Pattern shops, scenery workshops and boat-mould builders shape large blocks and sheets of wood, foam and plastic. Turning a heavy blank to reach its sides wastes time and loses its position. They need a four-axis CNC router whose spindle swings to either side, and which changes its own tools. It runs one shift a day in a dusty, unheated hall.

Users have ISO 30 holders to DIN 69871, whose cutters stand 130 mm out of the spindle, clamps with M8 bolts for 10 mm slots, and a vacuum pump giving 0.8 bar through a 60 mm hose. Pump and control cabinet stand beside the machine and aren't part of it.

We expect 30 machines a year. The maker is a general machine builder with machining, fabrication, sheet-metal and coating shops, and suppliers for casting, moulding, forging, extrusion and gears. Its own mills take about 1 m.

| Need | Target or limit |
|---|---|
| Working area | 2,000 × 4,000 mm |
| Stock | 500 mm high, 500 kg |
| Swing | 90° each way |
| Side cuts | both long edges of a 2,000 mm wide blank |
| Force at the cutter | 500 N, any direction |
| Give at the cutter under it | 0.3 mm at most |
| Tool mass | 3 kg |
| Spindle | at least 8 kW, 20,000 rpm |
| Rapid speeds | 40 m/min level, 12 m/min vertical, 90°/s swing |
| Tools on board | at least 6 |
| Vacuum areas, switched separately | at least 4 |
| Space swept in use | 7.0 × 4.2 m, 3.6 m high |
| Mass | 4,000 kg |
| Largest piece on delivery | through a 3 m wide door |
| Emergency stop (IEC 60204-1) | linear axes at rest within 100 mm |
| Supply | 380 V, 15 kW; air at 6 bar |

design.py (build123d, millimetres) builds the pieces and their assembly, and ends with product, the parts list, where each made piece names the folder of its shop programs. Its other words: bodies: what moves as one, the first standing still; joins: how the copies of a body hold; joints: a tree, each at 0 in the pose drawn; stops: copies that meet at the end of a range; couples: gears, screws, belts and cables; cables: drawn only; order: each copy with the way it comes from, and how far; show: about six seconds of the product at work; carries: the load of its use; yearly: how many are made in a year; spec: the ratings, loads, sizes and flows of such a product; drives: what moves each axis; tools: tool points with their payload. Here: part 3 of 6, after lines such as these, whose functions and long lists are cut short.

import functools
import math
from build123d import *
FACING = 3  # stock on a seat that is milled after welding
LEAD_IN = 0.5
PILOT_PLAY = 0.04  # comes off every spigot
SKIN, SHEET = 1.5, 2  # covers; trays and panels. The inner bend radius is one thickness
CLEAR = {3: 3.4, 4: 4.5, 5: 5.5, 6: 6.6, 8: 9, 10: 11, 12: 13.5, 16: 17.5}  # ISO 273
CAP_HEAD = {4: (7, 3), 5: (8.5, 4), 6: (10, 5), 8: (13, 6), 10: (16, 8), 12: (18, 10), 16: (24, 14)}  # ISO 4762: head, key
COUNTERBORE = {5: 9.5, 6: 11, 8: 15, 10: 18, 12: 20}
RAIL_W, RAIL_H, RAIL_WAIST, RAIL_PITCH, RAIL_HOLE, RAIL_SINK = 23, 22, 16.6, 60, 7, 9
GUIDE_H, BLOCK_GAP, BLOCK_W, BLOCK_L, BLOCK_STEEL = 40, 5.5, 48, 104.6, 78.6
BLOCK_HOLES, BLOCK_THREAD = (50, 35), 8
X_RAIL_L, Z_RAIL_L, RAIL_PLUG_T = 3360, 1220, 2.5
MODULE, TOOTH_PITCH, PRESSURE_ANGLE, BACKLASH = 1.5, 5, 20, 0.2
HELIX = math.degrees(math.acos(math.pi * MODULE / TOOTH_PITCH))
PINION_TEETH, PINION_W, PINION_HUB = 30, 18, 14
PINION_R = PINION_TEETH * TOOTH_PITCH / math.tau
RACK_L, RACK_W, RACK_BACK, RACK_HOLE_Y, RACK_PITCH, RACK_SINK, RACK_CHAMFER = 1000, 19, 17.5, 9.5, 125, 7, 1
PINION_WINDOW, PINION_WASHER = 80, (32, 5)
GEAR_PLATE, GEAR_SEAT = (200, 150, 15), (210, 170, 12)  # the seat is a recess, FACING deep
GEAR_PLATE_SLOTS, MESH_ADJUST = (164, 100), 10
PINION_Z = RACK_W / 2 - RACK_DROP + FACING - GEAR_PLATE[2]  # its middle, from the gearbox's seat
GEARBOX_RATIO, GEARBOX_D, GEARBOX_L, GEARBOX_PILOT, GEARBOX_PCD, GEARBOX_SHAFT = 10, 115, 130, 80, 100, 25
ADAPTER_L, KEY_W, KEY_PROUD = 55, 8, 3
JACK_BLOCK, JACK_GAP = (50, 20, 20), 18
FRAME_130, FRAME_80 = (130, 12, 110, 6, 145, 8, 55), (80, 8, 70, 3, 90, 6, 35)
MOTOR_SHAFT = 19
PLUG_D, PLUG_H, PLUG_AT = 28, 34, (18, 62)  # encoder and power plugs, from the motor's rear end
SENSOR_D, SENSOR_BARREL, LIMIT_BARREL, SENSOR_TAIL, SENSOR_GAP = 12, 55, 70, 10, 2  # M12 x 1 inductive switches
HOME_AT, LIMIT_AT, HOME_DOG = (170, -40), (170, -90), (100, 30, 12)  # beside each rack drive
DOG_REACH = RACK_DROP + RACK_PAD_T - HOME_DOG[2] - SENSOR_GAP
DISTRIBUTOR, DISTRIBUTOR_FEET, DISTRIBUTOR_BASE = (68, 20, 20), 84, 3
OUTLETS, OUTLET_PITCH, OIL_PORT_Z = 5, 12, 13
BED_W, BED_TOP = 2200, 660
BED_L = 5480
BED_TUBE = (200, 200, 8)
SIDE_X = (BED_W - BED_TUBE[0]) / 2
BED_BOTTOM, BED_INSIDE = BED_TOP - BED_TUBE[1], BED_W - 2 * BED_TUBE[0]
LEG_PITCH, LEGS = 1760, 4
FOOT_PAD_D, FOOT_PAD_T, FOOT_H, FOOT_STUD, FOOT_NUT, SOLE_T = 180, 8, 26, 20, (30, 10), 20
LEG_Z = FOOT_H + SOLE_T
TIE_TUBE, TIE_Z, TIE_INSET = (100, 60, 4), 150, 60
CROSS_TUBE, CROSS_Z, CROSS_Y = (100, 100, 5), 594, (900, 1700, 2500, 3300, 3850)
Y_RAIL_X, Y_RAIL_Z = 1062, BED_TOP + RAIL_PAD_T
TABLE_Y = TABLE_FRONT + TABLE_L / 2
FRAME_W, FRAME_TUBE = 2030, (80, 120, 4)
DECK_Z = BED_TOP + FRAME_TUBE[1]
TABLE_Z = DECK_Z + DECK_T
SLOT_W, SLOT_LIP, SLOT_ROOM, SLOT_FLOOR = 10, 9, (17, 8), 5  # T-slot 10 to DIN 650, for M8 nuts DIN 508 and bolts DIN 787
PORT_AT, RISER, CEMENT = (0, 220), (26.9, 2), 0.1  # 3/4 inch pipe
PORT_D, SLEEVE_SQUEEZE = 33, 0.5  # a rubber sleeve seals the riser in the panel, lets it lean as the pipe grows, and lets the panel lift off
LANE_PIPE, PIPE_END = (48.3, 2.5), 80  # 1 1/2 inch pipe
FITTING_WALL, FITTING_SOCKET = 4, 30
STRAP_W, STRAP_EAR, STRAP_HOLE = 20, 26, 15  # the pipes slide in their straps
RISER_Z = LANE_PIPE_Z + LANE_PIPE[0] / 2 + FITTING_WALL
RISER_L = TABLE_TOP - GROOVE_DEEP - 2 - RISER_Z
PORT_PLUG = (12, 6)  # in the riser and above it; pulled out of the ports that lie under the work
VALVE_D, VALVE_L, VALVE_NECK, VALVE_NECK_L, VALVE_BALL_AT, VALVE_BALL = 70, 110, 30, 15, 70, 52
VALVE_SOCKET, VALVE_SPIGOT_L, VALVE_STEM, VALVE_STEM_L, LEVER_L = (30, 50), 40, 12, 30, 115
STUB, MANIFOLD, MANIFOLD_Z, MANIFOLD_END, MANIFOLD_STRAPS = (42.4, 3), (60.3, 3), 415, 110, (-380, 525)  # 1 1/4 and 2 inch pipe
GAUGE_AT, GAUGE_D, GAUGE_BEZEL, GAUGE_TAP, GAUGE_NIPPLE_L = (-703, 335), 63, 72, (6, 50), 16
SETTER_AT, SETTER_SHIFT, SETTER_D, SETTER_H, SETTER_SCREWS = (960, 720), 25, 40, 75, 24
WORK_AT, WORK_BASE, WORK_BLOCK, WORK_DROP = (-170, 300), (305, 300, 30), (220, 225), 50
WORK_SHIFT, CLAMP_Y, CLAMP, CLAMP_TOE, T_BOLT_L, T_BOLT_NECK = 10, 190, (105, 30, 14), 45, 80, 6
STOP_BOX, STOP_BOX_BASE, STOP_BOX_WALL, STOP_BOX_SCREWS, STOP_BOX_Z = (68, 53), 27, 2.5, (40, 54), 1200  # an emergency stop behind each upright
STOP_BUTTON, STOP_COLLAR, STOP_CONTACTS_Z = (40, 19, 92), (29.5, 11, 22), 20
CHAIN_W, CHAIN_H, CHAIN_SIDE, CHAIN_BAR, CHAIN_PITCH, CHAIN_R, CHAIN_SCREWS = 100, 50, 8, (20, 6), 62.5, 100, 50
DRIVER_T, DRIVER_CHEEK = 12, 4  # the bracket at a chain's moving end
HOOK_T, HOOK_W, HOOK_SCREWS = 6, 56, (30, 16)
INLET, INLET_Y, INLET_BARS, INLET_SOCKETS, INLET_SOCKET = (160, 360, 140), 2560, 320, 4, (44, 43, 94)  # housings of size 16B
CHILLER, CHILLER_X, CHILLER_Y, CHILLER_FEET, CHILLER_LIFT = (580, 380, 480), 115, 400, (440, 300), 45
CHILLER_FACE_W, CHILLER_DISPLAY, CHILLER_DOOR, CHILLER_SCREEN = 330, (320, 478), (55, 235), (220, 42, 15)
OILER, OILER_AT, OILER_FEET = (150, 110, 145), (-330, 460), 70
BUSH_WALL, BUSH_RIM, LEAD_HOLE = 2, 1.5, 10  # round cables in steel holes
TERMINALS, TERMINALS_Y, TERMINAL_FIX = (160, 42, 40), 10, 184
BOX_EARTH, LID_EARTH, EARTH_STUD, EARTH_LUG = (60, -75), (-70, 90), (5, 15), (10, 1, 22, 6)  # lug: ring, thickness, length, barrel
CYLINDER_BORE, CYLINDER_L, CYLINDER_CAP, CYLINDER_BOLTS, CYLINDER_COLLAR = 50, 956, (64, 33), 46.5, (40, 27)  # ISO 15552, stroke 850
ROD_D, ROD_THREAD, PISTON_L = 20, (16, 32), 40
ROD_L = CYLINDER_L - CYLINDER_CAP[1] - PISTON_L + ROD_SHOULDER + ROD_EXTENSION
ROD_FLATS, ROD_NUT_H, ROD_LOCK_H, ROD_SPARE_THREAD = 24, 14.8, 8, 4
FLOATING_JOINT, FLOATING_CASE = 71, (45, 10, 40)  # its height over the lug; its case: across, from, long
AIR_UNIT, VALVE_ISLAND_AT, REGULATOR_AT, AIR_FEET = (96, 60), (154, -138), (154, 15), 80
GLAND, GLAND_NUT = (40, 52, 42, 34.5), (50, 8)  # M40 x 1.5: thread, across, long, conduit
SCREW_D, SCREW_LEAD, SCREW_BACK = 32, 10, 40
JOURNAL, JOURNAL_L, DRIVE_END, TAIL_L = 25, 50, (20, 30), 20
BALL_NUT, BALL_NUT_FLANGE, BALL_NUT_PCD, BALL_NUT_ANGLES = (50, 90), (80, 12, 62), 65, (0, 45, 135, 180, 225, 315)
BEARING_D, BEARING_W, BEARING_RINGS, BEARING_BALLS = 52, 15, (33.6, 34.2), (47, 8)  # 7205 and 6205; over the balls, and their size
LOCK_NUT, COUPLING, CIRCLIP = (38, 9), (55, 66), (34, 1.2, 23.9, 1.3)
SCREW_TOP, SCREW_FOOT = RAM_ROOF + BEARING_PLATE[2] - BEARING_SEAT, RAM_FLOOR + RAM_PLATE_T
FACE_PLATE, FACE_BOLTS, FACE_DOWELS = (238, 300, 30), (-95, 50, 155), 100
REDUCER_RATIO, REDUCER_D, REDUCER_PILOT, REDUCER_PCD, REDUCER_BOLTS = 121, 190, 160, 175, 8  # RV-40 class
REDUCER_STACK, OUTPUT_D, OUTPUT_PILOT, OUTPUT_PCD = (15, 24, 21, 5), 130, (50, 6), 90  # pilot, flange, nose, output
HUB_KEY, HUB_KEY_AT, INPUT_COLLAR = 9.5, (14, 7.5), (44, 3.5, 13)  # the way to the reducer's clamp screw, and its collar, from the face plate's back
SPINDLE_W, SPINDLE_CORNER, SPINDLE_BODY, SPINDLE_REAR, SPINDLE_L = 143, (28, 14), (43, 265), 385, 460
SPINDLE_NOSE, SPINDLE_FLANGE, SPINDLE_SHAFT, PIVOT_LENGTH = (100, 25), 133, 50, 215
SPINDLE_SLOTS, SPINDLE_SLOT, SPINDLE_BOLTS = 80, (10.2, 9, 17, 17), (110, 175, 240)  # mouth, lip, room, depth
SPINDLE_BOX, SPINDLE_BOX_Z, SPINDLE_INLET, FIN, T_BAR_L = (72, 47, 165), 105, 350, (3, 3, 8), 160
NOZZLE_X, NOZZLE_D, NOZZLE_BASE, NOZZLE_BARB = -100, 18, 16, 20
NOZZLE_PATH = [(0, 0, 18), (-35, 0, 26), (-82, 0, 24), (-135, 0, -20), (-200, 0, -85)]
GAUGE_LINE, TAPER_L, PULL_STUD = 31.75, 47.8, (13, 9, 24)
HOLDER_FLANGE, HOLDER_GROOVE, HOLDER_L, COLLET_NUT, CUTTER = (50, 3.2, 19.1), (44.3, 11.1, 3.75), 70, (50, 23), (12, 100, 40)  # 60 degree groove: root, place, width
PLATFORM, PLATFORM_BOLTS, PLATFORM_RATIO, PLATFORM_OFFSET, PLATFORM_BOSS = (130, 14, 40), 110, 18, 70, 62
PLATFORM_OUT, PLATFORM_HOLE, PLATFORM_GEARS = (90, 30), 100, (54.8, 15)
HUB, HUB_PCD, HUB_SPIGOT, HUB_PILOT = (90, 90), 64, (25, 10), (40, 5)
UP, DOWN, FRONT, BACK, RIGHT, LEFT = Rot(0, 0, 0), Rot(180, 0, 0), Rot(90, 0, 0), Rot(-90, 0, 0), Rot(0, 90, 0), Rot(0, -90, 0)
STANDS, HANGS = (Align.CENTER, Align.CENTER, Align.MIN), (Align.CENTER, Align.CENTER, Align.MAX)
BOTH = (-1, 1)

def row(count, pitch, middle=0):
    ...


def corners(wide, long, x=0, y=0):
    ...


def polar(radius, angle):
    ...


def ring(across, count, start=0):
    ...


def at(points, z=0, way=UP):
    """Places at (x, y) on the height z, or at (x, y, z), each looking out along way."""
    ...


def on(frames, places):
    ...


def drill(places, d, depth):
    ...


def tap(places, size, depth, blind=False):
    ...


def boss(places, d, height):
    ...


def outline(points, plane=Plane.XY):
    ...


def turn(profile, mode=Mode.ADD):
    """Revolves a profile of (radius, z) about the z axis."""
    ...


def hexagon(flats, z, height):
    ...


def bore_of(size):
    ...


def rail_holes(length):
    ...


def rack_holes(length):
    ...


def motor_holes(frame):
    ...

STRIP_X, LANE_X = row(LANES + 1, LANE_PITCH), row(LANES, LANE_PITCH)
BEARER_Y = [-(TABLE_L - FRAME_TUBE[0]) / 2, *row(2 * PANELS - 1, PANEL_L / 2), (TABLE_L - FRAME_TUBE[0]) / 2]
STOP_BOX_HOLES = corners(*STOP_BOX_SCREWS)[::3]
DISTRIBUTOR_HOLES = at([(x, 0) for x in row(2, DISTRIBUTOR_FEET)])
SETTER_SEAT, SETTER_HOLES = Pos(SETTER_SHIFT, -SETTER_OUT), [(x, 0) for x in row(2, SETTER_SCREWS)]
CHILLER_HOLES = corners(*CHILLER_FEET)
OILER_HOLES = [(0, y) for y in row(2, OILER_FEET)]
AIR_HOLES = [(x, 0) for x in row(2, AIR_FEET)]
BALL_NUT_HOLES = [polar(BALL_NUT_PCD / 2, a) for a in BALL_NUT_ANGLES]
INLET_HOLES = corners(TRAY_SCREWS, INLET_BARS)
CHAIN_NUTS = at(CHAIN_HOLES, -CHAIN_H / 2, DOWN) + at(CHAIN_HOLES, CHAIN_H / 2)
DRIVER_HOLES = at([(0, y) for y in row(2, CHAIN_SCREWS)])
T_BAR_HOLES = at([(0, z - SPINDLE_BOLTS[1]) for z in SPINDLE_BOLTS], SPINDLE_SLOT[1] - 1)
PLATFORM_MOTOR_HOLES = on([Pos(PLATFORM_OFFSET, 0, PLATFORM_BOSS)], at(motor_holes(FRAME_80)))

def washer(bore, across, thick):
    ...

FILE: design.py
def make_earth_lug():
    """A crimped ring terminal; its barrel points to +y."""
    across, thick, long, barrel = EARTH_LUG
    with BuildPart() as lug:
        Cylinder(across / 2, thick, align=STANDS)
        Box(barrel - 2, long - barrel, thick, align=(Align.CENTER, Align.MIN, Align.MIN))
        boss(at([(0, across, barrel / 2 + 0.2)], way=BACK), barrel, long - across)
        drill(at([(0, 0)], thick), 5.3, thick)
    return lug.part


def make_earth_stud():
    with BuildPart() as stud:
        Cylinder(EARTH_STUD[0] / 2, EARTH_STUD[1], align=STANDS)
    return stud.part


def make_levelling_foot():
    with BuildPart() as foot:
        turn([(0, 0), (FOOT_PAD_D / 2, 0), (FOOT_PAD_D / 2, FOOT_PAD_T - 2), (FOOT_PAD_D / 2 - 2, FOOT_PAD_T), (0, FOOT_PAD_T)])
        extrude(*hexagon(FOOT_NUT[0], FOOT_PAD_T, FOOT_H - FOOT_NUT[1] - FOOT_PAD_T - 1))
        Cylinder(FOOT_STUD / 2, 3 * FOOT_STUD, align=STANDS)
    return foot.part


# ================================================================ bought: guides and rack drives
def rail_section(play=0):
    wide, waist = RAIL_W / 2 + play, RAIL_WAIST / 2 + play
    half = [(wide - 1, -play), (wide, 1), (wide, 0.45 * RAIL_H), (waist, 0.58 * RAIL_H), (waist, 0.68 * RAIL_H), (wide, 0.8 * RAIL_H), (wide, 0.95 * RAIL_H + play), (wide - 1, RAIL_H + play)]
    return outline(half + [(-y, z) for y, z in half[::-1]], Plane.YZ)


def rail(length):
    with BuildPart() as part:
        extrude(rail_section(), length / 2, both=True)
        drill(at(rail_holes(length), RAIL_H), RAIL_HOLE, RAIL_H)
        drill(at(rail_holes(length), RAIL_H), COUNTERBORE[6], RAIL_SINK)
    return part.part


def make_rail_plug():
    """Lies flush over a rail's screw, and keeps chips from under the blocks' seals."""
    with BuildPart() as plug:
        Cylinder(COUNTERBORE[6] / 2, RAIL_PLUG_T, align=HANGS)
    return plug.part


@functools.cache
def make_guide_block():
    with BuildPart() as block:
        with Locations((0, 0, BLOCK_GAP)):
            Box(BLOCK_STEEL, BLOCK_W, GUIDE_H - BLOCK_GAP, align=STANDS)
            chamfer(block.edges().filter_by(Axis.X).group_by(Axis.Z)[-1], 0.8)
            Box(BLOCK_L, BLOCK_W - 1.5, GUIDE_H - BLOCK_GAP - 1.7, align=STANDS)  # end caps with seals
        extrude(rail_section(0.1), BLOCK_L / 2, both=True, mode=Mode.SUBTRACT)
        tap(at(corners(*BLOCK_HOLES), GUIDE_H), 6, BLOCK_THREAD)
    return block.part


@functools.cache
def make_rack():
    """The pitch line is the x axis, and the teeth point to -y."""
    lean, skew = math.tan(math.radians(PRESSURE_ANGLE)) / math.cos(math.radians(HELIX)), RACK_W * math.tan(math.radians(HELIX))
    gap, root = TOOTH_PITCH / 4 + BACKLASH / 4, 1.25 * MODULE
    flanks = [(-gap - MODULE * lean, -MODULE), (root * lean - gap, root), (gap - root * lean, root), (gap + MODULE * lean, -MODULE)]
    teeth = [(x + u + skew / 2, y) for x in row(RACK_L // TOOTH_PITCH + 5, TOOTH_PITCH) for u, y in flanks]
    with BuildPart() as rack:
        add(Solid.extrude(outline([*teeth, (teeth[-1][0], RACK_BACK), (teeth[0][0], RACK_BACK)]).face(), (-skew, 0, RACK_W)))
        bar = [(-RACK_BACK, 0), (RACK_BACK - RACK_CHAMFER, 0), (RACK_BACK, RACK_CHAMFER), (RACK_BACK, RACK_W), (-RACK_BACK, RACK_W)]
        extrude(outline(bar, Plane.YZ), RACK_L / 2, both=True, mode=Mode.INTERSECT)
        holes = at(rack_holes(RACK_L), RACK_W)
        drill(holes, RAIL_HOLE, RACK_W)
        drill(holes, COUNTERBORE[6], RACK_SINK)
    return rack.part


@functools.cache
def make_pinion():
    """Its middle lies on z = 0, where a tooth points to +y; the hub reaches toward the gearbox."""
    pressure = math.atan(math.tan(math.radians(PRESSURE_ANGLE)) / math.cos(math.radians(HELIX)))
    base, twist = PINION_R * math.cos(pressure), math.degrees(PINION_W * math.tan(math.radians(HELIX)) / PINION_R)
    radii = (PINION_R - 1.25 * MODULE, PINION_R - 0.5 * MODULE, PINION_R + 0.25 * MODULE, PINION_R + MODULE)

    def half(r):
        roll = math.acos(min(base / r, 1))
        return math.degrees((TOOTH_PITCH - BACKLASH) / 4 / PINION_R + math.tan(pressure) - pressure - math.tan(roll) + roll)

    tooth = [(r, -half(r)) for r in radii] + [(r, half(r)) for r in radii[::-1]]
    rim = [polar(r, 90 - twist / 2 + k * 360 / PINION_TEETH + a) for k in range(PINION_TEETH) for r, a in tooth]
    with BuildPart() as pinion:
        add(Solid.extrude_linear_with_rotation(outline(rim, Plane.XY.offset(-PINION_W / 2)).face(), (0, 0, -PINION_W / 2), (0, 0, PINION_W), twist))
        boss(at([(0, 0)], PINION_W / 2), 40, PINION_HUB)
        drill(at([(0, 0)], PINION_W / 2 + PINION_HUB), GEARBOX_SHAFT, PINION_W + PINION_HUB)
        Box(KEY_W, GEARBOX_SHAFT / 2 + KEY_PROUD + 0.3, 4 * PINION_W, align=(Align.CENTER, Align.MIN, Align.CENTER), mode=Mode.SUBTRACT)  # DIN 6885
    return pinion.part


@functools.cache
def make_gearbox_case():
    """Its seat is z = 0, and the motor's is z = GEARBOX_L."""
    side, _, pilot, pilot_h = FRAME_130[:4]
    with BuildPart() as case:
        Cylinder(GEARBOX_D / 2, GEARBOX_L, align=STANDS)
        Cylinder((GEARBOX_PILOT - PILOT_PLAY) / 2, 4, align=HANGS)
        with BuildSketch(Plane.XY.offset(GEARBOX_L)):
            RectangleRounded(side, side, 8)
        extrude(amount=-ADAPTER_L / 2)
        turn([(0, -4), (17.55, -4), (17.55, 30), (42, 30), (42, 70), (20.05, 70), (20.05, 84), (26, 84), (26, GEARBOX_L - pilot_h - 1), (pilot / 2, GEARBOX_L - pilot_h - 1),
              (pilot / 2, GEARBOX_L), (0, GEARBOX_L)], Mode.SUBTRACT)
        tap(at(ring(GEARBOX_PCD, 4, 45), 0, DOWN), 8, 18)
        tap(at(motor_holes(FRAME_130), GEARBOX_L), 8, 18)
        drill(at([(0, side / 2, GEARBOX_L - 20)], way=BACK), 10, side / 2)  # for the clamp hub's key
    return case.part


@functools.cache
def make_gearbox_output():
    """The planet carrier with its keyed shaft."""
    shoulder, tip = PINION_Z + PINION_W / 2 + PINION_HUB, PINION_Z - PINION_W / 2 + 1
    with BuildPart() as output:
        turn([(0, tip), (GEARBOX_SHAFT / 2, tip), (GEARBOX_SHAFT / 2, shoulder), (17.5, shoulder), (17.5, 30.05), (41, 30.05), (41, 69.95), (8.5, 69.95), (8.5, 45), (0, 45)])
        with Locations((0, 0, tip + 2)):
            Box(KEY_W, GEARBOX_SHAFT / 2 + KEY_PROUD, shoulder - tip - 4, align=(Align.CENTER, Align.MIN, Align.MIN))
        tap(at([(0, 0)], tip, DOWN), 8, 19)
    return output.part


def clamp_hub(top, across):
    """Bore and slit of a hub that is clamped on a motor's shaft from below top."""
    drill(at([(0, 0)], top), MOTOR_SHAFT, 45)
    with Locations((0, 0, top)):
        Box(across, 1, 16, align=HANGS, mode=Mode.SUBTRACT)


@functools.cache
def make_gearbox_input():
    """The sun gear with its clamp hub."""
    top = GEARBOX_L - FRAME_130[3] - 6
    with BuildPart() as sun:
        turn([(0, 46), (8, 46), (8, 70), (20, 70), (20, 84.05), (24, 84.05), (24, top), (0, top)])
        clamp_hub(top, 48)
    return sun.part


@functools.cache
def servo_stator(frame, length):
    """The flange's face is z = 0 and the plugs point to +y."""
    side, thick, pilot, pilot_h, _, screw, _ = frame
    with BuildPart() as stator:
        with BuildSketch():
            RectangleRounded(side, side, side / 16)
        extrude(amount=thick)
        with BuildSketch():
            Rectangle(side, side)
            with Locations(*corners(side, side)):
                RectangleRounded(0.44 * side, 0.44 * side, screw, mode=Mode.SUBTRACT)
        extrude(amount=length - 2 * PLUG_AT[0])
        Cylinder(0.42 * side, length, align=STANDS)  # encoder cap
        chamfer(stator.edges().group_by(Axis.Z)[-1], 3)
        Cylinder((pilot - PILOT_PLAY) / 2, pilot_h, align=HANGS)
        for back in PLUG_AT:
            boss(at([(0, 0, length - back)], way=BACK), PLUG_D * side / FRAME_130[0], side / 2 + PLUG_H)
        drill(at(motor_holes(frame), thick), CLEAR[screw], thick)
        shaft, core = MOTOR_SHAFT / 2 + 0.05, 0.26 * side
        turn([(0, -pilot_h), (shaft, -pilot_h), (shaft, 20), (core, 20), (core, length - 45), (shaft, length - 45), (shaft, length - 20), (0, length - 20)], Mode.SUBTRACT)
    return stator.part


@functools.cache
def servo_rotor(frame, length):
    shaft, core = MOTOR_SHAFT / 2, 0.26 * frame[0] - 0.6
    with BuildPart() as rotor:
        turn([(0, -frame[6]), (shaft - LEAD_IN, -frame[6]), (shaft, LEAD_IN - frame[6]), (shaft, 20.05), (core, 20.05), (core, length - 45.05), (shaft, length - 45.05),
              (shaft, length - 22), (0, length - 22)])
    return rotor.part


def proximity_switch(barrel):
    with BuildPart() as switch:
        turn([(0, 0), (SENSOR_D / 2, 0), (SENSOR_D / 2, barrel), (4.5, barrel), (3.5, barrel + SENSOR_TAIL), (0, barrel + SENSOR_TAIL)])
    return switch.part


def make_oil_distributor():
    """The main line passes through its ends, and a metering piston feeds each outlet on its top."""
    long, wide, high = DISTRIBUTOR
    with BuildPart() as block:
        Box(DISTRIBUTOR_FEET + 12, wide, DISTRIBUTOR_BASE, align=STANDS)
        Box(long, wide, high - 4, align=STANDS)
        boss(at([(x, 0) for x in row(OUTLETS, OUTLET_PITCH)]), OUTLET_PITCH - 3, high)
        drill(on([Pos(0, 0, DISTRIBUTOR_BASE)], DISTRIBUTOR_HOLES), CLEAR[5], DISTRIBUTOR_BASE)
    return block.part


def chain_loop(links, hook):
    """Where the middle of a chain's bend lies, from its fixed end."""
    return (links * CHAIN_PITCH - math.pi * CHAIN_R + hook) / 2


def cable_chain(links, hook):
    """The fixed run starts at the origin and goes along x; the moving run lies above it and ends at x = hook."""
    loop = chain_loop(links, hook)

    def pivot(run):
        bent = min(max(run - loop, 0), math.pi * CHAIN_R)
        return Vector(min(run, loop) + CHAIN_R * math.sin(bent / CHAIN_R) - max(run - loop - bent, 0), CHAIN_R - CHAIN_R * math.cos(bent / CHAIN_R))

    pivots = [pivot(k * CHAIN_PITCH) for k in range(links + 1)]
    places = [Location((a + b) / 2, math.degrees(math.atan2(b.Y - a.Y, b.X - a.X))) for a, b in zip(pivots, pivots[1:])]
    with BuildPart() as chain:
        with BuildSketch(Plane.XZ):  # side links
            with Locations(*places):
                Rectangle(CHAIN_PITCH, CHAIN_H - 1)
            with Locations(*pivots[1:-1]):
                Circle(CHAIN_H / 2 - 0.25)
                Circle(CHAIN_H / 8, mode=Mode.SUBTRACT)
        extrude(amount=CHAIN_W / 2, both=True)
        with Locations((0, 0, CHAIN_R)):
            Box(8 * links * CHAIN_PITCH, CHAIN_W - 2 * CHAIN_SIDE, 4 * CHAIN_R, mode=Mode.SUBTRACT)
        with BuildSketch(Plane.XZ):  # cross bars, and the plates of the end links
            for chosen, long in ((places[1:-1], CHAIN_BAR[0]), ([places[0], places[-1]], CHAIN_PITCH - 2 * CHAIN_BAR[1])):
                with Locations(*on(chosen, at([(0, k * (CHAIN_H - CHAIN_BAR[1]) / 2) for k in BOTH]))):
                    Rectangle(long, CHAIN_BAR[1])
        extrude(amount=CHAIN_W / 2, both=True)
        tap(CHAIN_NUTS, 6, CHAIN_BAR[1])
    return chain.part


def make_chain_driver():
    """The end bracket that straddles a chain's last link; its seat is z = 0."""
    with BuildPart() as driver:
        Box(HOOK_W, CHAIN_W + 2 * DRIVER_CHEEK, DRIVER_T + CHAIN_H - 2, align=HANGS)
        with Locations((0, 0, 0.1 - DRIVER_T)):
            Box(HOOK_W, CHAIN_W + 0.2, CHAIN_H, align=HANGS, mode=Mode.SUBTRACT)
        tap(DRIVER_HOLES, 6, DRIVER_T)
    return driver.part


# ================================================================ bought: Z axis
def make_ball_screw():
    """The origin is on the shoulder under the fixed bearings."""
    foot, journal, groove = SCREW_FOOT - SCREW_TOP, JOURNAL / 2, CIRCLIP[2] / 2
    with BuildPart() as screw:
        turn([(0, foot - TAIL_L), (journal - LEAD_IN, foot - TAIL_L), (journal, foot - TAIL_L + LEAD_IN), (journal, foot - BEARING_W - CIRCLIP[3]), (groove, foot - BEARING_W - CIRCLIP[3]),
              (groove, foot - BEARING_W), (journal, foot - BEARING_W), (journal, foot), (SCREW_D / 2, foot), (SCREW_D / 2, 0), (journal, 0), (journal, JOURNAL_L),
              (DRIVE_END[0] / 2, JOURNAL_L), (DRIVE_END[0] / 2, JOURNAL_L + DRIVE_END[1]), (0, JOURNAL_L + DRIVE_END[1])])
    return screw.part

def make_ball_nut():
    across, thick, flats = BALL_NUT_FLANGE
    with BuildPart() as ball_nut:
        Cylinder(across / 2, thick, align=HANGS)
        Box(across, flats, thick, align=HANGS, mode=Mode.INTERSECT)
        drill(at(BALL_NUT_HOLES), CLEAR[8], thick)
        Cylinder((BALL_NUT[0] - PILOT_PLAY) / 2, BALL_NUT[1] - thick, align=STANDS)
        chamfer(ball_nut.edges().group_by(Axis.Z)[-1], 0.8)
        drill(at([(0, 0)], BALL_NUT[1] - thick), SCREW_D + 0.4, BALL_NUT[1])
    return ball_nut.part


def make_tail_inner_ring():
    across, ball = BEARING_BALLS
    with BuildPart() as inner:
        add(washer(JOURNAL, BEARING_RINGS[0], BEARING_W))
        with Locations((0, 0, (BEARING_W - ball) / 2)):
            add(washer(JOURNAL, across, ball))
    return inner.part


def make_tail_outer_ring():
    across, ball = BEARING_BALLS
    with BuildPart() as outer:
        add(washer(BEARING_RINGS[1], BEARING_D, BEARING_W))
        with Locations((0, 0, BEARING_W / 2)):
            Cylinder(across / 2 + 0.05, ball + 0.1, mode=Mode.SUBTRACT)
    return outer.part


def make_lock_nut():
    across, high = LOCK_NUT
    with BuildPart() as lock:
        turn([(JOURNAL / 2, 0), (BEARING_RINGS[0] / 2, 0), (BEARING_RINGS[0] / 2, 1), (across / 2, 2), (across / 2, high), (JOURNAL / 2, high)])
        with PolarLocations(across / 2, 4):
            Box(4, 5, 2 * high, mode=Mode.SUBTRACT)
    return lock.part


def make_circlip():
    with BuildPart() as clip:
        add(washer(CIRCLIP[2], CIRCLIP[0] - 2, CIRCLIP[1]))
        Box(CIRCLIP[0], 3, 4, align=(Align.MIN, Align.CENTER, Align.CENTER), mode=Mode.SUBTRACT)
    return clip.part


def make_coupling():
    across, long = COUPLING
    with BuildPart() as coupling:
        turn([(0, 0), (across / 2, 0), (across / 2, 0.38 * long), (across / 2 - 2, 0.38 * long), (across / 2 - 2, 0.62 * long), (across / 2, 0.62 * long), (across / 2, long), (0, long)])
        drill(at([(0, 0)], 0, DOWN), DRIVE_END[0], long / 2)
        drill(at([(0, 0)], long), MOTOR_SHAFT, long / 2)
        with Locations((0, 0, 0), (0, 0, long)):
            Box(across, 1.5, 0.6 * long, align=(Align.MIN, Align.CENTER, Align.CENTER), mode=Mode.SUBTRACT)
    return coupling.part


def make_cylinder_body():
    """Stands on its front cap at z = 0, the rod pointing down."""
    side, cap = CYLINDER_CAP
    with BuildPart() as body:
        for z in (0, CYLINDER_L - cap):
            with BuildSketch(Plane.XY.offset(z)):
                RectangleRounded(side, side, 7)
            extrude(amount=cap)
        boss(at([(0, 0)], cap), CYLINDER_BORE + 6, CYLINDER_L - 2 * cap)
        boss(at(corners(CYLINDER_BOLTS, CYLINDER_BOLTS), cap), 6, CYLINDER_L - 2 * cap)  # tie rods
        Cylinder(CYLINDER_COLLAR[0] / 2, CYLINDER_COLLAR[1], align=HANGS)
        boss(at([(0, 0, z) for z in (cap / 2, CYLINDER_L - cap / 2)], way=RIGHT), 16, side / 2 + 24)  # push-in fitting and silencer
        drill(at([(0, 0)], CYLINDER_L - cap), CYLINDER_BORE, CYLINDER_L - 2 * cap)
        drill(at([(0, 0)], cap), ROD_D + 0.2, cap + CYLINDER_COLLAR[1])
        tap(at(corners(CYLINDER_BOLTS, CYLINDER_BOLTS), 0, DOWN), 8, 18)
    return body.part


def make_cylinder_rod():
    with BuildPart() as rod:
        turn([(0, -ROD_THREAD[1]), (ROD_THREAD[0] / 2, -ROD_THREAD[1]), (ROD_THREAD[0] / 2, 0), (ROD_D / 2, 0), (ROD_D / 2, ROD_L),
              (CYLINDER_BORE / 2 - 0.1, ROD_L), (CYLINDER_BORE / 2 - 0.1, ROD_L + PISTON_L), (0, ROD_L + PISTON_L)])
    return rod.part


def make_floating_joint():
    """Stands on the lug at z = 0, its stud pointing down. The ball in its case keeps side loads off the cylinder's rod."""
    across, start, long = FLOATING_CASE
    with BuildPart() as coupler:
        Cylinder(ROD_THREAD[0] / 2, ROD_THREAD[1], align=HANGS)
        extrude(*hexagon(ROD_FLATS, 0, FLOATING_JOINT))
        boss(at([(0, 0)], start), across, long)
        drill(at([(0, 0)], FLOATING_JOINT), *ROD_THREAD)
    return coupler.part


def air_base():
    Box(*AIR_UNIT, 5, align=STANDS)
    drill(at(AIR_HOLES, 5), CLEAR[5], 5)


def make_valve_island():
    with BuildPart() as island:
        air_base()
        Box(62, AIR_UNIT[1], 25, align=STANDS)
        with GridLocations(20, 0, 3, 1):
            Box(18, AIR_UNIT[1] - 6, 75, align=STANDS)
    return island.part


def make_air_regulator():
    with BuildPart() as regulator:
        air_base()
        Box(54, 54, 60, align=STANDS)
        turn([(0, 60), (22, 60), (22, 80), (16, 85), (16, 110), (0, 110)])
        boss(at([(0, 0, 36)], way=BACK), 42, 48)  # gauge and pressure switch
    return regulator.part


def make_conduit_gland():
    thread, across, long, conduit = GLAND
    with BuildPart() as gland:
        turn([(conduit / 2, -SKIN - GLAND_NUT[1] - 2), (thread / 2, -SKIN - GLAND_NUT[1] - 2), (thread / 2, 0), (across / 2 - 4, 0), (across / 2 - 4, long - 10),
              (conduit / 2 + 3, long), (conduit / 2, long)])
        extrude(*hexagon(across - 6, 0, 8))
        drill(at([(0, 0)], long), conduit, long)
    return gland.part


# ================================================================ bought: swing head and tools
def make_reducer_case():
    """The flange's seat is z = 0."""
    pilot, thick, nose, _ = REDUCER_STACK
    body, room = (REDUCER_PILOT - PILOT_PLAY) / 2, OUTPUT_D / 2 + 0.05
    with BuildPart() as case:
        turn([(16, -pilot), (body - LEAD_IN, -pilot), (body, LEAD_IN - pilot), (body, 0), (REDUCER_D / 2, 0), (REDUCER_D / 2, thick), (body, thick), (body, thick + nose),
              (room, thick + nose), (room, thick + 6), (room + 7, thick + 6), (room + 7, 0), (room, 0), (room, 4 - pilot), (16, 4 - pilot)])
        drill(at(ring(REDUCER_PCD, REDUCER_BOLTS, 180 / REDUCER_BOLTS), thick), CLEAR[8], thick)
    return case.part


def make_reducer_output():
    pilot, thick = REDUCER_STACK[:2]
    face, rim, spigot = sum(REDUCER_STACK[1:]), OUTPUT_D / 2, (OUTPUT_PILOT[0] - PILOT_PLAY) / 2
    with BuildPart() as output:
        turn([(18.5, 5 - pilot), (rim, 5 - pilot), (rim, 0.05), (rim + 6.5, 0.05), (rim + 6.5, thick + 5.95), (rim, thick + 5.95), (rim, face), (spigot, face),
              (spigot, face + OUTPUT_PILOT[1] - LEAD_IN), (spigot - LEAD_IN, face + OUTPUT_PILOT[1]), (0, face + OUTPUT_PILOT[1]), (0, 36), (18.5, 36)])
        tap(at(ring(OUTPUT_PCD, 6), face), 10, 20)
    return output.part


def make_reducer_input():
    """The input gear. One screw draws its slit collar onto the motor's shaft, and faces the key hole in the face plate."""
    across, low, high = INPUT_COLLAR[0], *(z - FACE_PLATE[2] for z in INPUT_COLLAR[1:])
    head, key = CAP_HEAD[4]
    screw = Pos(HUB_KEY_AT[0], -8, HUB_KEY_AT[1] - FACE_PLATE[2]) * FRONT
    with BuildPart() as gear:
        turn([(0, low), (across / 2, low), (across / 2, high), (15.5, high), (15.5, -10), (18, -10), (18, 35), (0, 35)])
        drill(at([(0, 0)], low, DOWN), MOTOR_SHAFT, 8 - low)
        with Locations((0, 0, low)):
            Box(across, 1, -12 - low, align=STANDS, mode=Mode.SUBTRACT)
        drill([screw * Pos(0, 0, across)], head + 0.5, across)
        boss([screw], head, 4)
        with BuildSketch(Plane(screw).offset(4)):
            RegularPolygon(key / 2, 6, major_radius=False)
        extrude(amount=-2.5, mode=Mode.SUBTRACT)
    return gear.part


def spindle_section(grow=0):
    half, (front, back) = SPINDLE_W / 2 + grow, SPINDLE_CORNER
    side = [(half - front, -half), (half, front - half), (half, half - back), (half - back, SPINDLE_W / 2)]
    return side + [(-x, y) for x, y in side[::-1]]


def make_spindle_housing():
    """The gauge plane is z = 0, and the seat faces +y."""
    half, (low, high), (mouth, lip, room, deep) = SPINDLE_W / 2, SPINDLE_BODY, SPINDLE_SLOT
    shaft = SPINDLE_SHAFT / 2 + 0.05
    with BuildPart() as housing:
        with BuildSketch(Plane.XY.offset(low)):
            add(outline(spindle_section()))
            with Locations(*[(k * half, y) for k in BOTH for y in row(10, FIN[2])]):
                Rectangle(2 * FIN[0], FIN[1], mode=Mode.SUBTRACT)
        extrude(amount=high - low)
        extrude(outline(spindle_section(1), Plane.XY.offset(high)), SPINDLE_REAR - high, dir=(0, 0, 1))  # cover of the release piston and switches
        turn([(0, 5), (SPINDLE_NOSE[0] / 2, 5), (SPINDLE_NOSE[0] / 2, SPINDLE_NOSE[1]), (SPINDLE_FLANGE / 2, SPINDLE_NOSE[1]), (SPINDLE_FLANGE / 2, low), (0, low)])
        with BuildSketch():  # T-slots, open at the nose
            with Locations(*[(x, half) for x in row(2, SPINDLE_SLOTS)]):
                Rectangle(mouth, 2 * deep)
                with Locations((0, -(lip + deep) / 2)):
                    Rectangle(room, deep - lip)
        extrude(amount=high, mode=Mode.SUBTRACT)
        with BuildSketch(Plane.XY.offset(SPINDLE_REAR)):  # ribbed rear cap
            Circle(half - 2)
            with PolarLocations(half - 2, 30):
                Rectangle(2 * FIN[0], 2 * FIN[1], mode=Mode.SUBTRACT)
        extrude(amount=SPINDLE_L - SPINDLE_REAR)
        with BuildSketch(Plane.XZ.offset(half)):  # terminal box
            with Locations((0, SPINDLE_BOX_Z + SPINDLE_BOX[2] / 2)):
                RectangleRounded(SPINDLE_BOX[0], SPINDLE_BOX[2], 5)
        extrude(amount=SPINDLE_BOX[1])
        boss(at([(0, -half, SPINDLE_INLET)], way=FRONT), GLAND[3] + 12, SPINDLE_BOX[1])  # coupling for the conduit's power, signals, air and water
        boss(at([(x, -half, SPINDLE_INLET - 45) for x in row(2, 44)], way=FRONT), 14, 28)  # hand release and seal-air throttle
        drill(at(ring(SPINDLE_FLANGE - 16, 6), SPINDLE_NOSE[1], DOWN) + at(ring(SPINDLE_NOSE[0] - 18, 6, 30), 5, DOWN), 9, 3)
        turn([(0, 5), (shaft, 5), (shaft, 100), (36, 100), (36, 230), (shaft, 230), (shaft, 300), (0, 300)], Mode.SUBTRACT)
    return housing.part


def taper():
    tip = GAUGE_LINE / 2 - TAPER_L * 7 / 48
    return [(GAUGE_LINE / 2, 0), (tip, TAPER_L)]


def make_spindle_shaft():
    shaft, socket = SPINDLE_SHAFT / 2, TAPER_L + PULL_STUD[2] + 1
    with BuildPart() as spindle:
        turn([*taper(), (PULL_STUD[0] / 2 + 0.1, TAPER_L + 0.5), (PULL_STUD[0] / 2 + 0.1, socket), (0, socket), (0, 298), (shaft, 298), (shaft, 229.95), (35.4, 229.95),
              (35.4, 100.05), (shaft, 100.05), (shaft, 0)])
    return spindle.part


def make_t_nut_bar():
    """Its shoulders lie on z = 0, and its neck points up into the slot's mouth."""
    mouth, lip, room, deep = SPINDLE_SLOT
    with BuildPart() as bar:
        Box(room - 1, T_BAR_L, deep - lip - 0.5, align=HANGS)
        Box(mouth - 0.2, T_BAR_L, lip - 1, align=STANDS)
        tap(T_BAR_HOLES, 8, deep - 1.5)
    return bar.part


def make_tool_holder():
    rim, (root, middle, wide), (head, neck, stud) = HOLDER_FLANGE[0] / 2, HOLDER_GROOVE, PULL_STUD
    tip, collar, mouth = TAPER_L + stud, COLLET_NUT[1] - HOLDER_L, wide + (2 * rim - root) * math.tan(math.radians(30))
    with BuildPart() as holder:
        turn([(0, tip), (head / 2 - 2, tip), (head / 2, tip - 2), (head / 2, tip - 5), (neck / 2, tip - 7), (neck / 2, TAPER_L + 4), (head / 2, TAPER_L + 4), (head / 2, TAPER_L),
              *taper()[::-1], (GAUGE_LINE / 2, -HOLDER_FLANGE[1]), (rim, -HOLDER_FLANGE[1]), (rim, mouth / 2 - middle), (root / 2, wide / 2 - middle),
              (root / 2, -wide / 2 - middle), (rim, -mouth / 2 - middle), (rim, -HOLDER_FLANGE[2]), (18, -HOLDER_FLANGE[2]), (18, collar),
              (COLLET_NUT[0] / 2, collar), (COLLET_NUT[0] / 2, 4 - HOLDER_L), (COLLET_NUT[0] / 2 - 4, -HOLDER_L), (0, -HOLDER_L)])
        drill(at([(0, 0)], -HOLDER_L, DOWN), CUTTER[0], CUTTER[2] + 2)
        with Locations((0, 0, -HOLDER_L)):  # the collet's slits
            with PolarLocations(0, 2, angular_range=180):
                Box(30, 0.8, CUTTER[2], align=STANDS, mode=Mode.SUBTRACT)
    return holder.part


def make_cutter():
    across, long, shank = CUTTER
    with BuildPart() as cutter:
        Cylinder(across / 2, long, align=HANGS)
        with BuildSketch(Plane.XY.offset(-shank - 15)):  # two flutes
            for k in BOTH:
                with Locations((k * across / 3, k * across / 3)):
                    Rectangle(2 * across / 3, across / 2)
        extrude(amount=-long, mode=Mode.SUBTRACT)
    return cutter.part


def make_air_nozzle():
    path = Spline(*NOZZLE_PATH, tangents=[(-0.8, 0, 1), Vector(NOZZLE_PATH[-1]) - Vector(NOZZLE_PATH[-2])])
    count = round(path.length / (0.8 * NOZZLE_D))
    with BuildPart() as nozzle:
        extrude(*hexagon(NOZZLE_D - 2, 0, NOZZLE_BASE))
        boss(at([(0, 0, NOZZLE_BASE / 2)], way=FRONT), 6, NOZZLE_BARB)
        Cylinder(4, 12, align=HANGS)
        Cylinder(NOZZLE_D / 2 - 2, NOZZLE_PATH[0][2] + 4, align=STANDS)
        for k in range(count):  # ball-and-socket links, and the tip
            here, there = path @ (k / count), path @ ((k + 1) / count)
            with Locations(Plane(here, z_dir=there - here)):
                Cone(NOZZLE_D / 2, 2 if k == count - 1 else NOZZLE_D / 4, 1.5 * (there - here).length, align=STANDS)
    return nozzle.part


def make_platform_case():
    side, thick, high = PLATFORM
    motor, pilot, pilot_h = FRAME_80[0], FRAME_80[2], FRAME_80[3]
    with BuildPart() as case:
        with BuildSketch():
            RectangleRounded(side, side, 8)
        extrude(amount=thick)
        Cylinder(side / 2 - 3, high, align=STANDS)
        with Locations((PLATFORM_OFFSET, 0)):
            Box(motor, motor, PLATFORM_BOSS, align=STANDS)
        turn([(0, 0), (PLATFORM_OUT[0] / 2 + 0.05, 0), (PLATFORM_OUT[0] / 2 + 0.05, 12), (PLATFORM_GEARS[0] + 0.5, 12), (PLATFORM_GEARS[0] + 0.5, high - 6), (0, high - 6)], Mode.SUBTRACT)
        drill(at([(PLATFORM_OFFSET, 0)], PLATFORM_BOSS), pilot, pilot_h + 1)
        drill(at([(PLATFORM_OFFSET, 0)], PLATFORM_BOSS), 31, PLATFORM_BOSS - 14)
        drill(at([(PLATFORM_OFFSET, -motor / 2, PLATFORM_BOSS - 12)], way=FRONT), 10, motor / 2)  # for the clamp hub's key
        tap(PLATFORM_MOTOR_HOLES, 6, 14)
        drill(at(corners(PLATFORM_BOLTS, PLATFORM_BOLTS), thick), CLEAR[8], thick)
    return case.part


def make_platform_output():
    rim, low = PLATFORM_OUT[0] / 2, -PLATFORM_OUT[1]
    with BuildPart() as output:
        turn([(HUB_PILOT[0] / 2, low), (rim, low), (rim, 12.05), (PLATFORM_GEARS[0], 12.05), (PLATFORM_GEARS[0], PLATFORM[2] - 6.05), (HUB_PILOT[0] / 2, PLATFORM[2] - 6.05)])
        tap(at(ring(HUB_PCD, 6), low, DOWN), 8, 22)
    return output.part


def make_platform_input():
    with BuildPart() as gear:
        Cylinder(PLATFORM_GEARS[1], PLATFORM_BOSS - 20, align=HANGS)
        drill(at([(0, 0)]), MOTOR_SHAFT, FRAME_80[6])
        Box(30, 1, 14, align=HANGS, mode=Mode.SUBTRACT)
    return gear.part


# ================================================================ bought: vacuum, services and work
def make_valve_body():
    """An angle ball valve. Its shoulder lies on z = 0 behind the panel, the neck points to +z and the inlet to -y."""
    ball, (floor, rim) = -VALVE_BALL_AT, VALVE_SOCKET
    with BuildPart() as body:
        turn([(0, VALVE_NECK_L), (VALVE_NECK / 2, VALVE_NECK_L), (VALVE_NECK / 2, 0), (VALVE_D / 2 - 10, 0), (VALVE_D / 2 - 10, ball + 40), (VALVE_D / 2, ball + 30), (VALVE_D / 2, -VALVE_L),
              (LANE_PIPE[0] / 2, -VALVE_L), (LANE_PIPE[0] / 2, -VALVE_L - VALVE_SPIGOT_L), (0, -VALVE_L - VALVE_SPIGOT_L)])
        boss(at([(0, 0, ball)], way=FRONT), STUB[0] + 2 * FITTING_WALL + 4, rim)
        drill(at([(0, -rim, ball)], way=FRONT), STUB[0] + CEMENT, rim - floor)
        drill(at([(0, -rim, ball)], way=FRONT), STUB[0] - 2 * STUB[1], rim)
        drill(at([(0, 0)], ball + VALVE_BALL / 2), VALVE_BALL + 0.1, VALVE_BALL)
        drill(at([(0, 0)], ball), STUB[0], VALVE_L + VALVE_SPIGOT_L)
        drill(at([(0, 0)], VALVE_NECK_L), VALVE_STEM + 0.1, VALVE_BALL_AT)
    return body.part


def make_valve_plug():
    ball, bore = -VALVE_BALL_AT, STUB[0] - 2 * STUB[1]
    with BuildPart() as plug:
        with Locations((0, 0, ball)):
            Cylinder(VALVE_BALL / 2, VALVE_BALL - 0.1)
        boss(at([(0, 0)], ball), VALVE_STEM, VALVE_BALL_AT + VALVE_STEM_L - 6)
        with Locations((0, 0, VALVE_STEM_L - 6)):
            Box(8, 8, 5.5, align=STANDS)
        drill(at([(0, -VALVE_BALL / 2, ball)], way=FRONT), bore, VALVE_BALL / 2)
        drill(at([(0, 0)], ball + bore / 2 + 2), bore + 2, VALVE_BALL)
        tap(at([(0, 0)], VALVE_STEM_L - 0.5), 5, 14)
    return plug.part


def make_valve_lever():
    with BuildPart() as lever:
        with BuildSketch():
            with Locations((-LEVER_L / 2, 0)):
                SlotOverall(LEVER_L, 20)
            Circle(17)
            Rectangle(8.1, 8.1, mode=Mode.SUBTRACT)
        extrude(amount=6)
    return lever.part


def pipe_cap(size):
    with BuildPart() as cap:
        turn([(0, FITTING_WALL), (size / 2 + FITTING_WALL, FITTING_WALL), (size / 2 + FITTING_WALL, -FITTING_SOCKET), ((size + CEMENT) / 2, -FITTING_SOCKET),
              ((size + CEMENT) / 2, 0), (0, 0)])
    return cap.part


def saddle(main, branch):
    """Lies on a pipe along y, with a socket to ISO 727 toward +z."""
    shell, socket = main[0] / 2 + FITTING_WALL, round(branch[0] / 2 + 6)
    with BuildPart() as part:
        Cylinder(shell, branch[0] + FITTING_SOCKET, rotation=(90, 0, 0))
        split(bisect_by=Plane.XY)
        Cylinder(branch[0] / 2 + FITTING_WALL, shell + socket, align=STANDS)
        Cylinder((main[0] + CEMENT) / 2, 4 * branch[0], rotation=(90, 0, 0), mode=Mode.SUBTRACT)
        drill(at([(0, 0)], shell + socket), branch[0] + CEMENT, socket)
        drill(at([(0, 0)], shell), bore_of(branch), shell)
    return part.part


def pipe_strap(across, drop):
    """Its ear lies under z = 0 and points to +x; the pipe runs along y, with its axis drop below."""
    with BuildPart() as strap:
        with BuildSketch(Plane.XZ):
            with Locations((0, -drop)):
                Circle(across / 2 + SHEET)
                Circle(across / 2, mode=Mode.SUBTRACT)
                Rectangle(2 * across, across, align=(Align.CENTER, Align.MIN), mode=Mode.SUBTRACT)
            with Locations((across / 2, 0)):
                Rectangle(SHEET, drop, align=(Align.MIN, Align.MAX))
                Rectangle(STRAP_EAR, SHEET, align=(Align.MIN, Align.MAX))
        extrude(amount=STRAP_W / 2, both=True)
        drill(at([(across / 2 + STRAP_HOLE, 0)]), CLEAR[6], SHEET)
    return strap.part


def make_port_sleeve():
    return washer(RISER[0] - 2 * SLEEVE_SQUEEZE, PORT_D + 2 * SLEEVE_SQUEEZE, RISER_Z + RISER_L - TABLE_Z)


def make_suction_elbow():
    across, reach = MANIFOLD[0] + 2 * FITTING_WALL, MANIFOLD[0] / 2 + 10
    with BuildPart() as elbow:
        boss(at([(0, 0)], -FITTING_SOCKET), across, FITTING_SOCKET + 2 * reach)
        boss(at([(0, 0, reach)], way=BACK), MANIFOLD[0], 2 * reach)
        drill(at([(0, 0)]), MANIFOLD[0] + CEMENT, FITTING_SOCKET)
        drill(at([(0, 0)], 2 * reach - FITTING_WALL), MANIFOLD[0] - 2 * MANIFOLD[1], 2 * reach)
        drill(at([(0, 2 * reach, reach)], way=BACK), MANIFOLD[0] - 4 * MANIFOLD[1], 2 * reach)
    return elbow.part


def make_vacuum_gauge():
    with BuildPart() as gauge:
        turn([(0, 4), (GAUGE_D / 2, 4), (GAUGE_D / 2, 6), (GAUGE_BEZEL / 2 - 2, 6), (GAUGE_BEZEL / 2, 0), (GAUGE_D / 2, 0), (GAUGE_D / 2, -30), (6, -30), (6, -48), (0, -48)])
    return gauge.part


def make_gauge_nipple():
    shank = (GAUGE_TAP[0] - CEMENT) / 2
    with BuildPart() as nipple:
        turn([(1.5, -MANIFOLD[1]), (shank, -MANIFOLD[1]), (shank, 0), (5, 0), (5, 4), (2.4, 4), (2.1, GAUGE_NIPPLE_L), (1.5, GAUGE_NIPPLE_L)])
    return nipple.part


def make_port_plug():
    shank, rim, (deep, high) = RISER[0] / 2 - RISER[1], RISER[0] / 2 - 1, PORT_PLUG
    with BuildPart() as plug:
        turn([(0, -deep), (shank - 1, -deep), (shank, -deep / 2), (shank, 0), (rim, 0), (rim, 2), (4, 2), (5, high), (0, high)])
    return plug.part


def make_tool_setter():
    with BuildPart() as setter:
        turn([(0, 0), (SETTER_D / 2, 0), (SETTER_D / 2, SETTER_H - 18), (8, SETTER_H - 14), (8, SETTER_H - 7), (15, SETTER_H - 7), (15, SETTER_H), (0, SETTER_H)])
        tap(at(SETTER_HOLES, 0, DOWN), 5, 12)
    return setter.part


def make_connector_box():
    """Four heavy-duty sockets and an air coupling face the cabinet."""
    wide, long, high = INLET
    with BuildPart() as box:
        with BuildSketch():
            RectangleRounded(wide - 60, long, 8)
        extrude(amount=high)
        Box(wide, long, 6, align=STANDS)
        with Locations(*[(30 - wide / 2, y, high / 2 + 10) for y in row(INLET_SOCKETS, 70)]):
            Box(*INLET_SOCKET)
        boss(at([(0, 0, high / 2)], way=LEFT), 16, wide / 2)
        drill(at(INLET_HOLES, 6), CLEAR[6], 6)
    return box.part


def stop_box_half(high):
    """Its floor lies on z = 0."""
    side = STOP_BOX[0]
    with BuildPart() as half:
        with BuildSketch():
            RectangleRounded(side, side, 5)
        extrude(amount=high)
        with BuildSketch(Plane.XY.offset(STOP_BOX_WALL)):
            RectangleRounded(side - 2 * STOP_BOX_WALL, side - 2 * STOP_BOX_WALL, 5 - STOP_BOX_WALL)
        extrude(amount=high, mode=Mode.SUBTRACT)
    return half.part


def make_stop_box():
    with BuildPart() as base:
        add(stop_box_half(STOP_BOX_BASE))
        drill(at(STOP_BOX_HOLES, STOP_BOX_WALL), CLEAR[4], STOP_BOX_WALL)
        drill(at([(0, 0)], STOP_BOX_WALL), LEAD_HOLE, STOP_BOX_WALL)
    return base.part


def make_stop_box_lid():
    with BuildPart() as lid:
        add(stop_box_half(STOP_BOX[1] - STOP_BOX_BASE))
        fillet(lid.edges().group_by(Axis.Z)[0], 2)
        drill(at([(0, 0)], STOP_BOX_WALL), STOP_COLLAR[2], STOP_BOX_WALL)
        drill(at(corners(STOP_BOX[0] - 13, STOP_BOX[0] - 13), 0, DOWN), 6, 1.5)  # sunk lid screws
    return lid.part


def make_stop_button():
    """Mushroom head, collar and contact block, over the box's seat."""
    (head, thick, top), (collar, high, neck), lid = STOP_BUTTON, STOP_COLLAR, STOP_BOX[1]
    with BuildPart() as mushroom:
        turn([(0, STOP_CONTACTS_Z), (collar / 2, STOP_CONTACTS_Z), (collar / 2, lid - STOP_BOX_WALL), (neck / 2, lid - STOP_BOX_WALL), (neck / 2, lid), (collar / 2, lid),
              (collar / 2, lid + high), (9, lid + high), (9, top - thick), (head / 2, top - thick), (head / 2, top), (0, top)])
        fillet(mushroom.edges().group_by(Axis.Z)[-1], thick / 2)
    return mushroom.part


def make_terminal_rail():
    long, wide, high = TERMINALS
    with BuildPart() as terminals:
        Box(TERMINAL_FIX + 16, 35, 1.5, align=STANDS)
        Box(long, wide - 8, high - 14, align=STANDS)
        with GridLocations(long / 20, 0, 20, 1):
            Box(long / 20 - 1, wide, high, align=STANDS)
        drill(at([(x, 0) for x in row(2, TERMINAL_FIX)], 1.5), CLEAR[3], 1.5)
    return terminals.part


def make_chiller_case():
    wide, deep, high = CHILLER
    with BuildPart() as case:
        with BuildSketch(Plane.XY.offset(CHILLER_LIFT)):
            RectangleRounded(wide, deep, 12)
        extrude(amount=high)
        boss(at(CHILLER_HOLES), 55, CHILLER_LIFT)
        with Locations(*[(k * wide / 2, 0, z) for k in BOTH for z in row(9, 26, CHILLER_LIFT + high / 2)]):  # louvres
            Box(6, 0.6 * deep, 10, mode=Mode.SUBTRACT)
        tap(at(CHILLER_HOLES, 0, DOWN), 6, 14)
    return case.part


def chiller_panel(span):
    with BuildPart() as panel:
        with BuildSketch():
            RectangleRounded(CHILLER_FACE_W, span[1] - span[0], 12)
        extrude(amount=8)
        chamfer(panel.edges().group_by(Axis.Z)[-1], 3)
    return panel.part


def make_chiller_bezel():
    with BuildPart() as bezel:
        add(chiller_panel(CHILLER_DISPLAY))
        with Locations((0, CHILLER_SCREEN[2])):
            Box(*CHILLER_SCREEN[:2], 20, mode=Mode.SUBTRACT)
    return bezel.part


def make_chiller_display():
    with BuildPart() as display:
        Box(*CHILLER_SCREEN[:2], 6, align=STANDS)
    return display.part


def make_chiller_door():
    with BuildPart() as door:
        add(chiller_panel(CHILLER_DOOR))
        with Locations((CHILLER_FACE_W / 2 - 45, (CHILLER_DOOR[1] - CHILLER_DOOR[0]) / 2 - 25, 8)):  # finger grip
            Box(40, 16, 10, mode=Mode.SUBTRACT)
    return door.part


def make_oiler():
    wide, deep, high = OILER
    with BuildPart() as oiler:
        with BuildSketch():
            RectangleRounded(wide, deep, 14)
        extrude(amount=0.7 * high)
        with Locations((-wide / 5, 0)):  # pump and timer
            Box(wide / 2, deep - 20, high, align=STANDS)
        boss(at([(wide / 4, 0)]), 40, 0.85 * high)  # filler cap
        tap(at(OILER_HOLES, 0, DOWN), 6, 14)
    return oiler.part


def make_workpiece():
    wide, high = WORK_BLOCK
    left, right = WORK_SHIFT - wide / 2, WORK_SHIFT + wide / 2
    with BuildPart() as work:
        Box(*WORK_BASE, align=STANDS)
        with BuildSketch(Plane.XZ):
            with BuildLine():
                Polyline((right, high - WORK_DROP), (right, 0), (left, 0), (left, high), (WORK_SHIFT - wide / 8, high))
                TangentArc((WORK_SHIFT - wide / 8, high), (right, high - WORK_DROP), tangent=(1, 0))
            make_face()
        extrude(amount=WORK_BASE[1] / 2, both=True)
    return work.part


def make_strap_clamp():
    """The origin is on the table, on the bolt; the toe points to -x."""
    long, wide, thick = CLAMP
    heel, step = long - CLAMP_TOE, WORK_BASE[2]
    with BuildPart() as clamp:
        extrude(outline([(-CLAMP_TOE, step), (heel - 14, step), (heel - 14, 0), (heel, 0), (heel, step + thick), (12 - CLAMP_TOE, step + thick), (-CLAMP_TOE, step + 5)], Plane.XZ),
                         wide / 2, both=True)
        drill(at([(0, 0)], step + thick), CLEAR[8], thick)
    return clamp.part


def make_t_bolt():
    """For a 10 slot to DIN 650; its shoulders lie on z = 0."""
    with BuildPart() as bolt:
        Box(SLOT_ROOM[0] - 2, SLOT_ROOM[0] - 2, 6, align=HANGS)
        Box(SLOT_W - 0.3, SLOT_ROOM[0] - 2, T_BOLT_NECK, align=STANDS)
        Cylinder(4, T_BOLT_L, align=STANDS)
    return bolt.part


# ================================================================ where every copy sits, and on which body
PLACES, BODIES, WHERE = {}, {}, {}


def fit(piece, body, places):
    """Sets copies of a piece on a body, and gives their names."""
    names = []
    for place in places:
        PLACES.setdefault(piece, []).append(place)
        names.append(f"{piece}-{len(PLACES[piece])}")
        WHERE[names[-1]] = place
    BODIES.setdefault(body, []).extend(names)
    return names


def cap(size, length, body, places):
    return fit(f"Cap screw M{size}x{length}", body, places)


def button(size, length, body, places):
    return fit(f"Button screw M{size}x{length}", body, places)


def hex_head(size, length, body, places):
    return fit(f"Hex screw M{size}x{length}", body, places)


def copies(piece, shape):
    return [place * shape for place in PLACES[piece]]


def turned(angle):
    return Rot(0, 0, angle)


def lifted(places, by):
    return [place * Pos(0, 0, by) for place in places]


def guide(body, name, length, seats):
    """Rails on their seats, their screws, and the plugs over these."""
    tops = on(seats, at(rail_holes(length), RAIL_H))
    return fit(name, body, seats), cap(6, 25, body, lifted(tops, -RAIL_SINK)), fit("Rail plug", body, tops)


def butted(seats, count, length):
    """Places in a row along each seat."""
    return on(seats, at([(x, 0) for x in row(count, length)]))


def home_switch(body, face, reach, piece="Proximity switch"):
    """A switch whose tip lies reach under a face, and its lock nut on that face."""
    return fit(piece, body, lifted([face], -reach)) + fit("Switch nut", body, [face])


def limit_switch(body, face, reach):
    return home_switch(body, face, reach, "Limit switch")


def distributor(body, places):
    return fit("Oil distributor", body, places), button(5, 10, body, on(places, lifted(DISTRIBUTOR_HOLES, DISTRIBUTOR_BASE)))


def earth_lug(body, face):
    """A ring terminal on a bare face, and the lock washer over it."""
    return fit("Earth lug", body, [face]) + fit("Lock washer", body, lifted([face], EARTH_LUG[1]))


def rack_drive(axis, body, frame, plugs):
    """Plate, gearbox, pinion and motor; frame is on the hanger's outer face, with +y toward the rack."""
    plate = frame * Pos(0, 0, -FACING)
    gearbox = plate * Pos(0, 0, GEAR_PLATE[2])
    motor, pinion, jack = gearbox * Pos(0, 0, GEARBOX_L) * turned(plugs), gearbox * Pos(0, 0, PINION_Z), frame * Pos(0, -GEAR_PLATE[1] / 2, JACK_BLOCK[2] / 2) * FRONT
    end = pinion * Pos(0, 0, -PINION_W / 2) * DOWN
    return {
        "frame": frame, "motor place": motor,
        "plate": fit("Gearbox plate", body, [plate]),
        "gearbox": fit("Gearbox case", body, [gearbox]) + fit("Gearbox output", f"{axis} pinion", [gearbox]) + fit("Gearbox input", f"{axis} rotor", [gearbox]),
        "gearbox screws": cap(8, 20, body, on([plate], at(ring(GEARBOX_PCD, 4, 45), 9, DOWN))),
        "pinion": fit("Pinion", f"{axis} pinion", [pinion]),
        "end washer": fit("Pinion washer", f"{axis} pinion", [end]),
        "end screw": button(8, 20, f"{axis} pinion", lifted([end], PINION_WASHER[1])),
        "motor": fit("Axis motor stator", body, [motor]) + fit("Axis motor rotor", f"{axis} rotor", [motor]),
        "motor screws": cap(8, 25, body, on([motor], at(motor_holes(FRAME_130), FRAME_130[1]))),
        "washers": fit("Washer M10", body, on([plate], at(corners(*GEAR_PLATE_SLOTS), GEAR_PLATE[2]))),
        "plate screws": cap(10, 30, body, on([plate], at(corners(*GEAR_PLATE_SLOTS), GEAR_PLATE[2] + 2))),
        "jack block": fit("Jack block", body, [frame * Pos(0, -GEAR_PLATE[1] / 2 - JACK_GAP)]),
        "jack nut": fit("Nut M8", body, lifted([jack], JACK_GAP + JACK_BLOCK[1])),
        "jack screw": hex_head(8, 50, body, lifted([jack], 50)),
        "switch": home_switch(body, frame * Pos(*HOME_AT), DOG_REACH),
    }


# ---------------------------------------------------------------- bed
BED = Pos(0, BED_L / 2)
FLANKS = [BED * turned(180), BED]  # left and right, +x outward
ENDS = [BED * turned(180), BED]  # front and rear, +y outward
LEG_Y, BED_AXIS = row(LEGS, LEG_PITCH), BED_TOP - BED_TUBE[1] / 2
side_beams = fit("Side beam", "bed", on(FLANKS, [Pos(SIDE_X, 0, BED_AXIS) * turned(-90)]))
end_beams = fit("End beam", "bed", on(ENDS, [Pos(0, (BED_L - BED_TUBE[0]) / 2, BED_AXIS)]))
legs = fit("Leg", "bed", on(FLANKS, at([(SIDE_X, y) for y in LEG_Y], (BED_BOTTOM + LEG_Z) / 2, RIGHT)))
soles = fit("Sole", "bed", on(FLANKS, at([(SIDE_X, y) for y in LEG_Y], FOOT_H)))
levelling_feet = fit("Levelling foot", "bed", on(FLANKS, at([(SIDE_X, y) for y in LEG_Y])))
foot_nuts = fit("Foot nut", "bed", on(FLANKS, at([(SIDE_X, y) for y in LEG_Y], FOOT_H, DOWN)))
TIE_Y = [LEG_Y[0] - BED_TUBE[0] / 2 + TIE_INSET, *LEG_Y[1:-1], LEG_Y[-1] + BED_TUBE[0] / 2 - TIE_INSET]
cross_ties = fit("Cross tie", "bed", on([BED], at([(0, y) for y in TIE_Y], TIE_Z)))
side_ties = fit("Side tie", "bed", on(FLANKS, at([(BED_W / 2 - TIE_TUBE[0] / 2, y) for y in row(LEGS - 1, LEG_PITCH)], TIE_Z, turned(90))))
cross_members = fit("Cross member", "bed", at([(0, y) for y in CROSS_Y], CROSS_Z))
TABLE = Pos(0, TABLE_Y)
FRAME_Z = BED_TOP + FRAME_TUBE[1] / 2
frame_sides = fit("Frame side", "bed", on([TABLE * turned(180), TABLE], [Pos((FRAME_W - FRAME_TUBE[0]) / 2, 0, FRAME_Z) * turned(-90)]))
frame_ends = fit("Frame front", "bed", [TABLE * Pos(0, BEARER_Y[0], FRAME_Z) * turned(180)]) + fit("Frame rear", "bed", [TABLE * Pos(0, BEARER_Y[-1], FRAME_Z)])
bearers = fit("Bearer", "bed", on([TABLE], at([(0, y) for y in BEARER_Y[1:-1]], FRAME_Z)))
runners = (fit("Runner", "bed", on([TABLE], at([(x, 0) for x in STRIP_X[1:-1]], DECK_Z, turned(90))))
           + fit("Edge runner", "bed", on([TABLE * turned(180), TABLE], at([(STRIP_X[-1], 0)], DECK_Z, turned(90)))))
joint_bars = fit("Joint bar", "bed", on([TABLE], at([(x, y) for y in BEARER_Y[::2] for x in LANE_X], DECK_Z)))
Y_RAIL_SEATS = on(FLANKS, [Pos(Y_RAIL_X, 0, Y_RAIL_Z) * turned(90)])
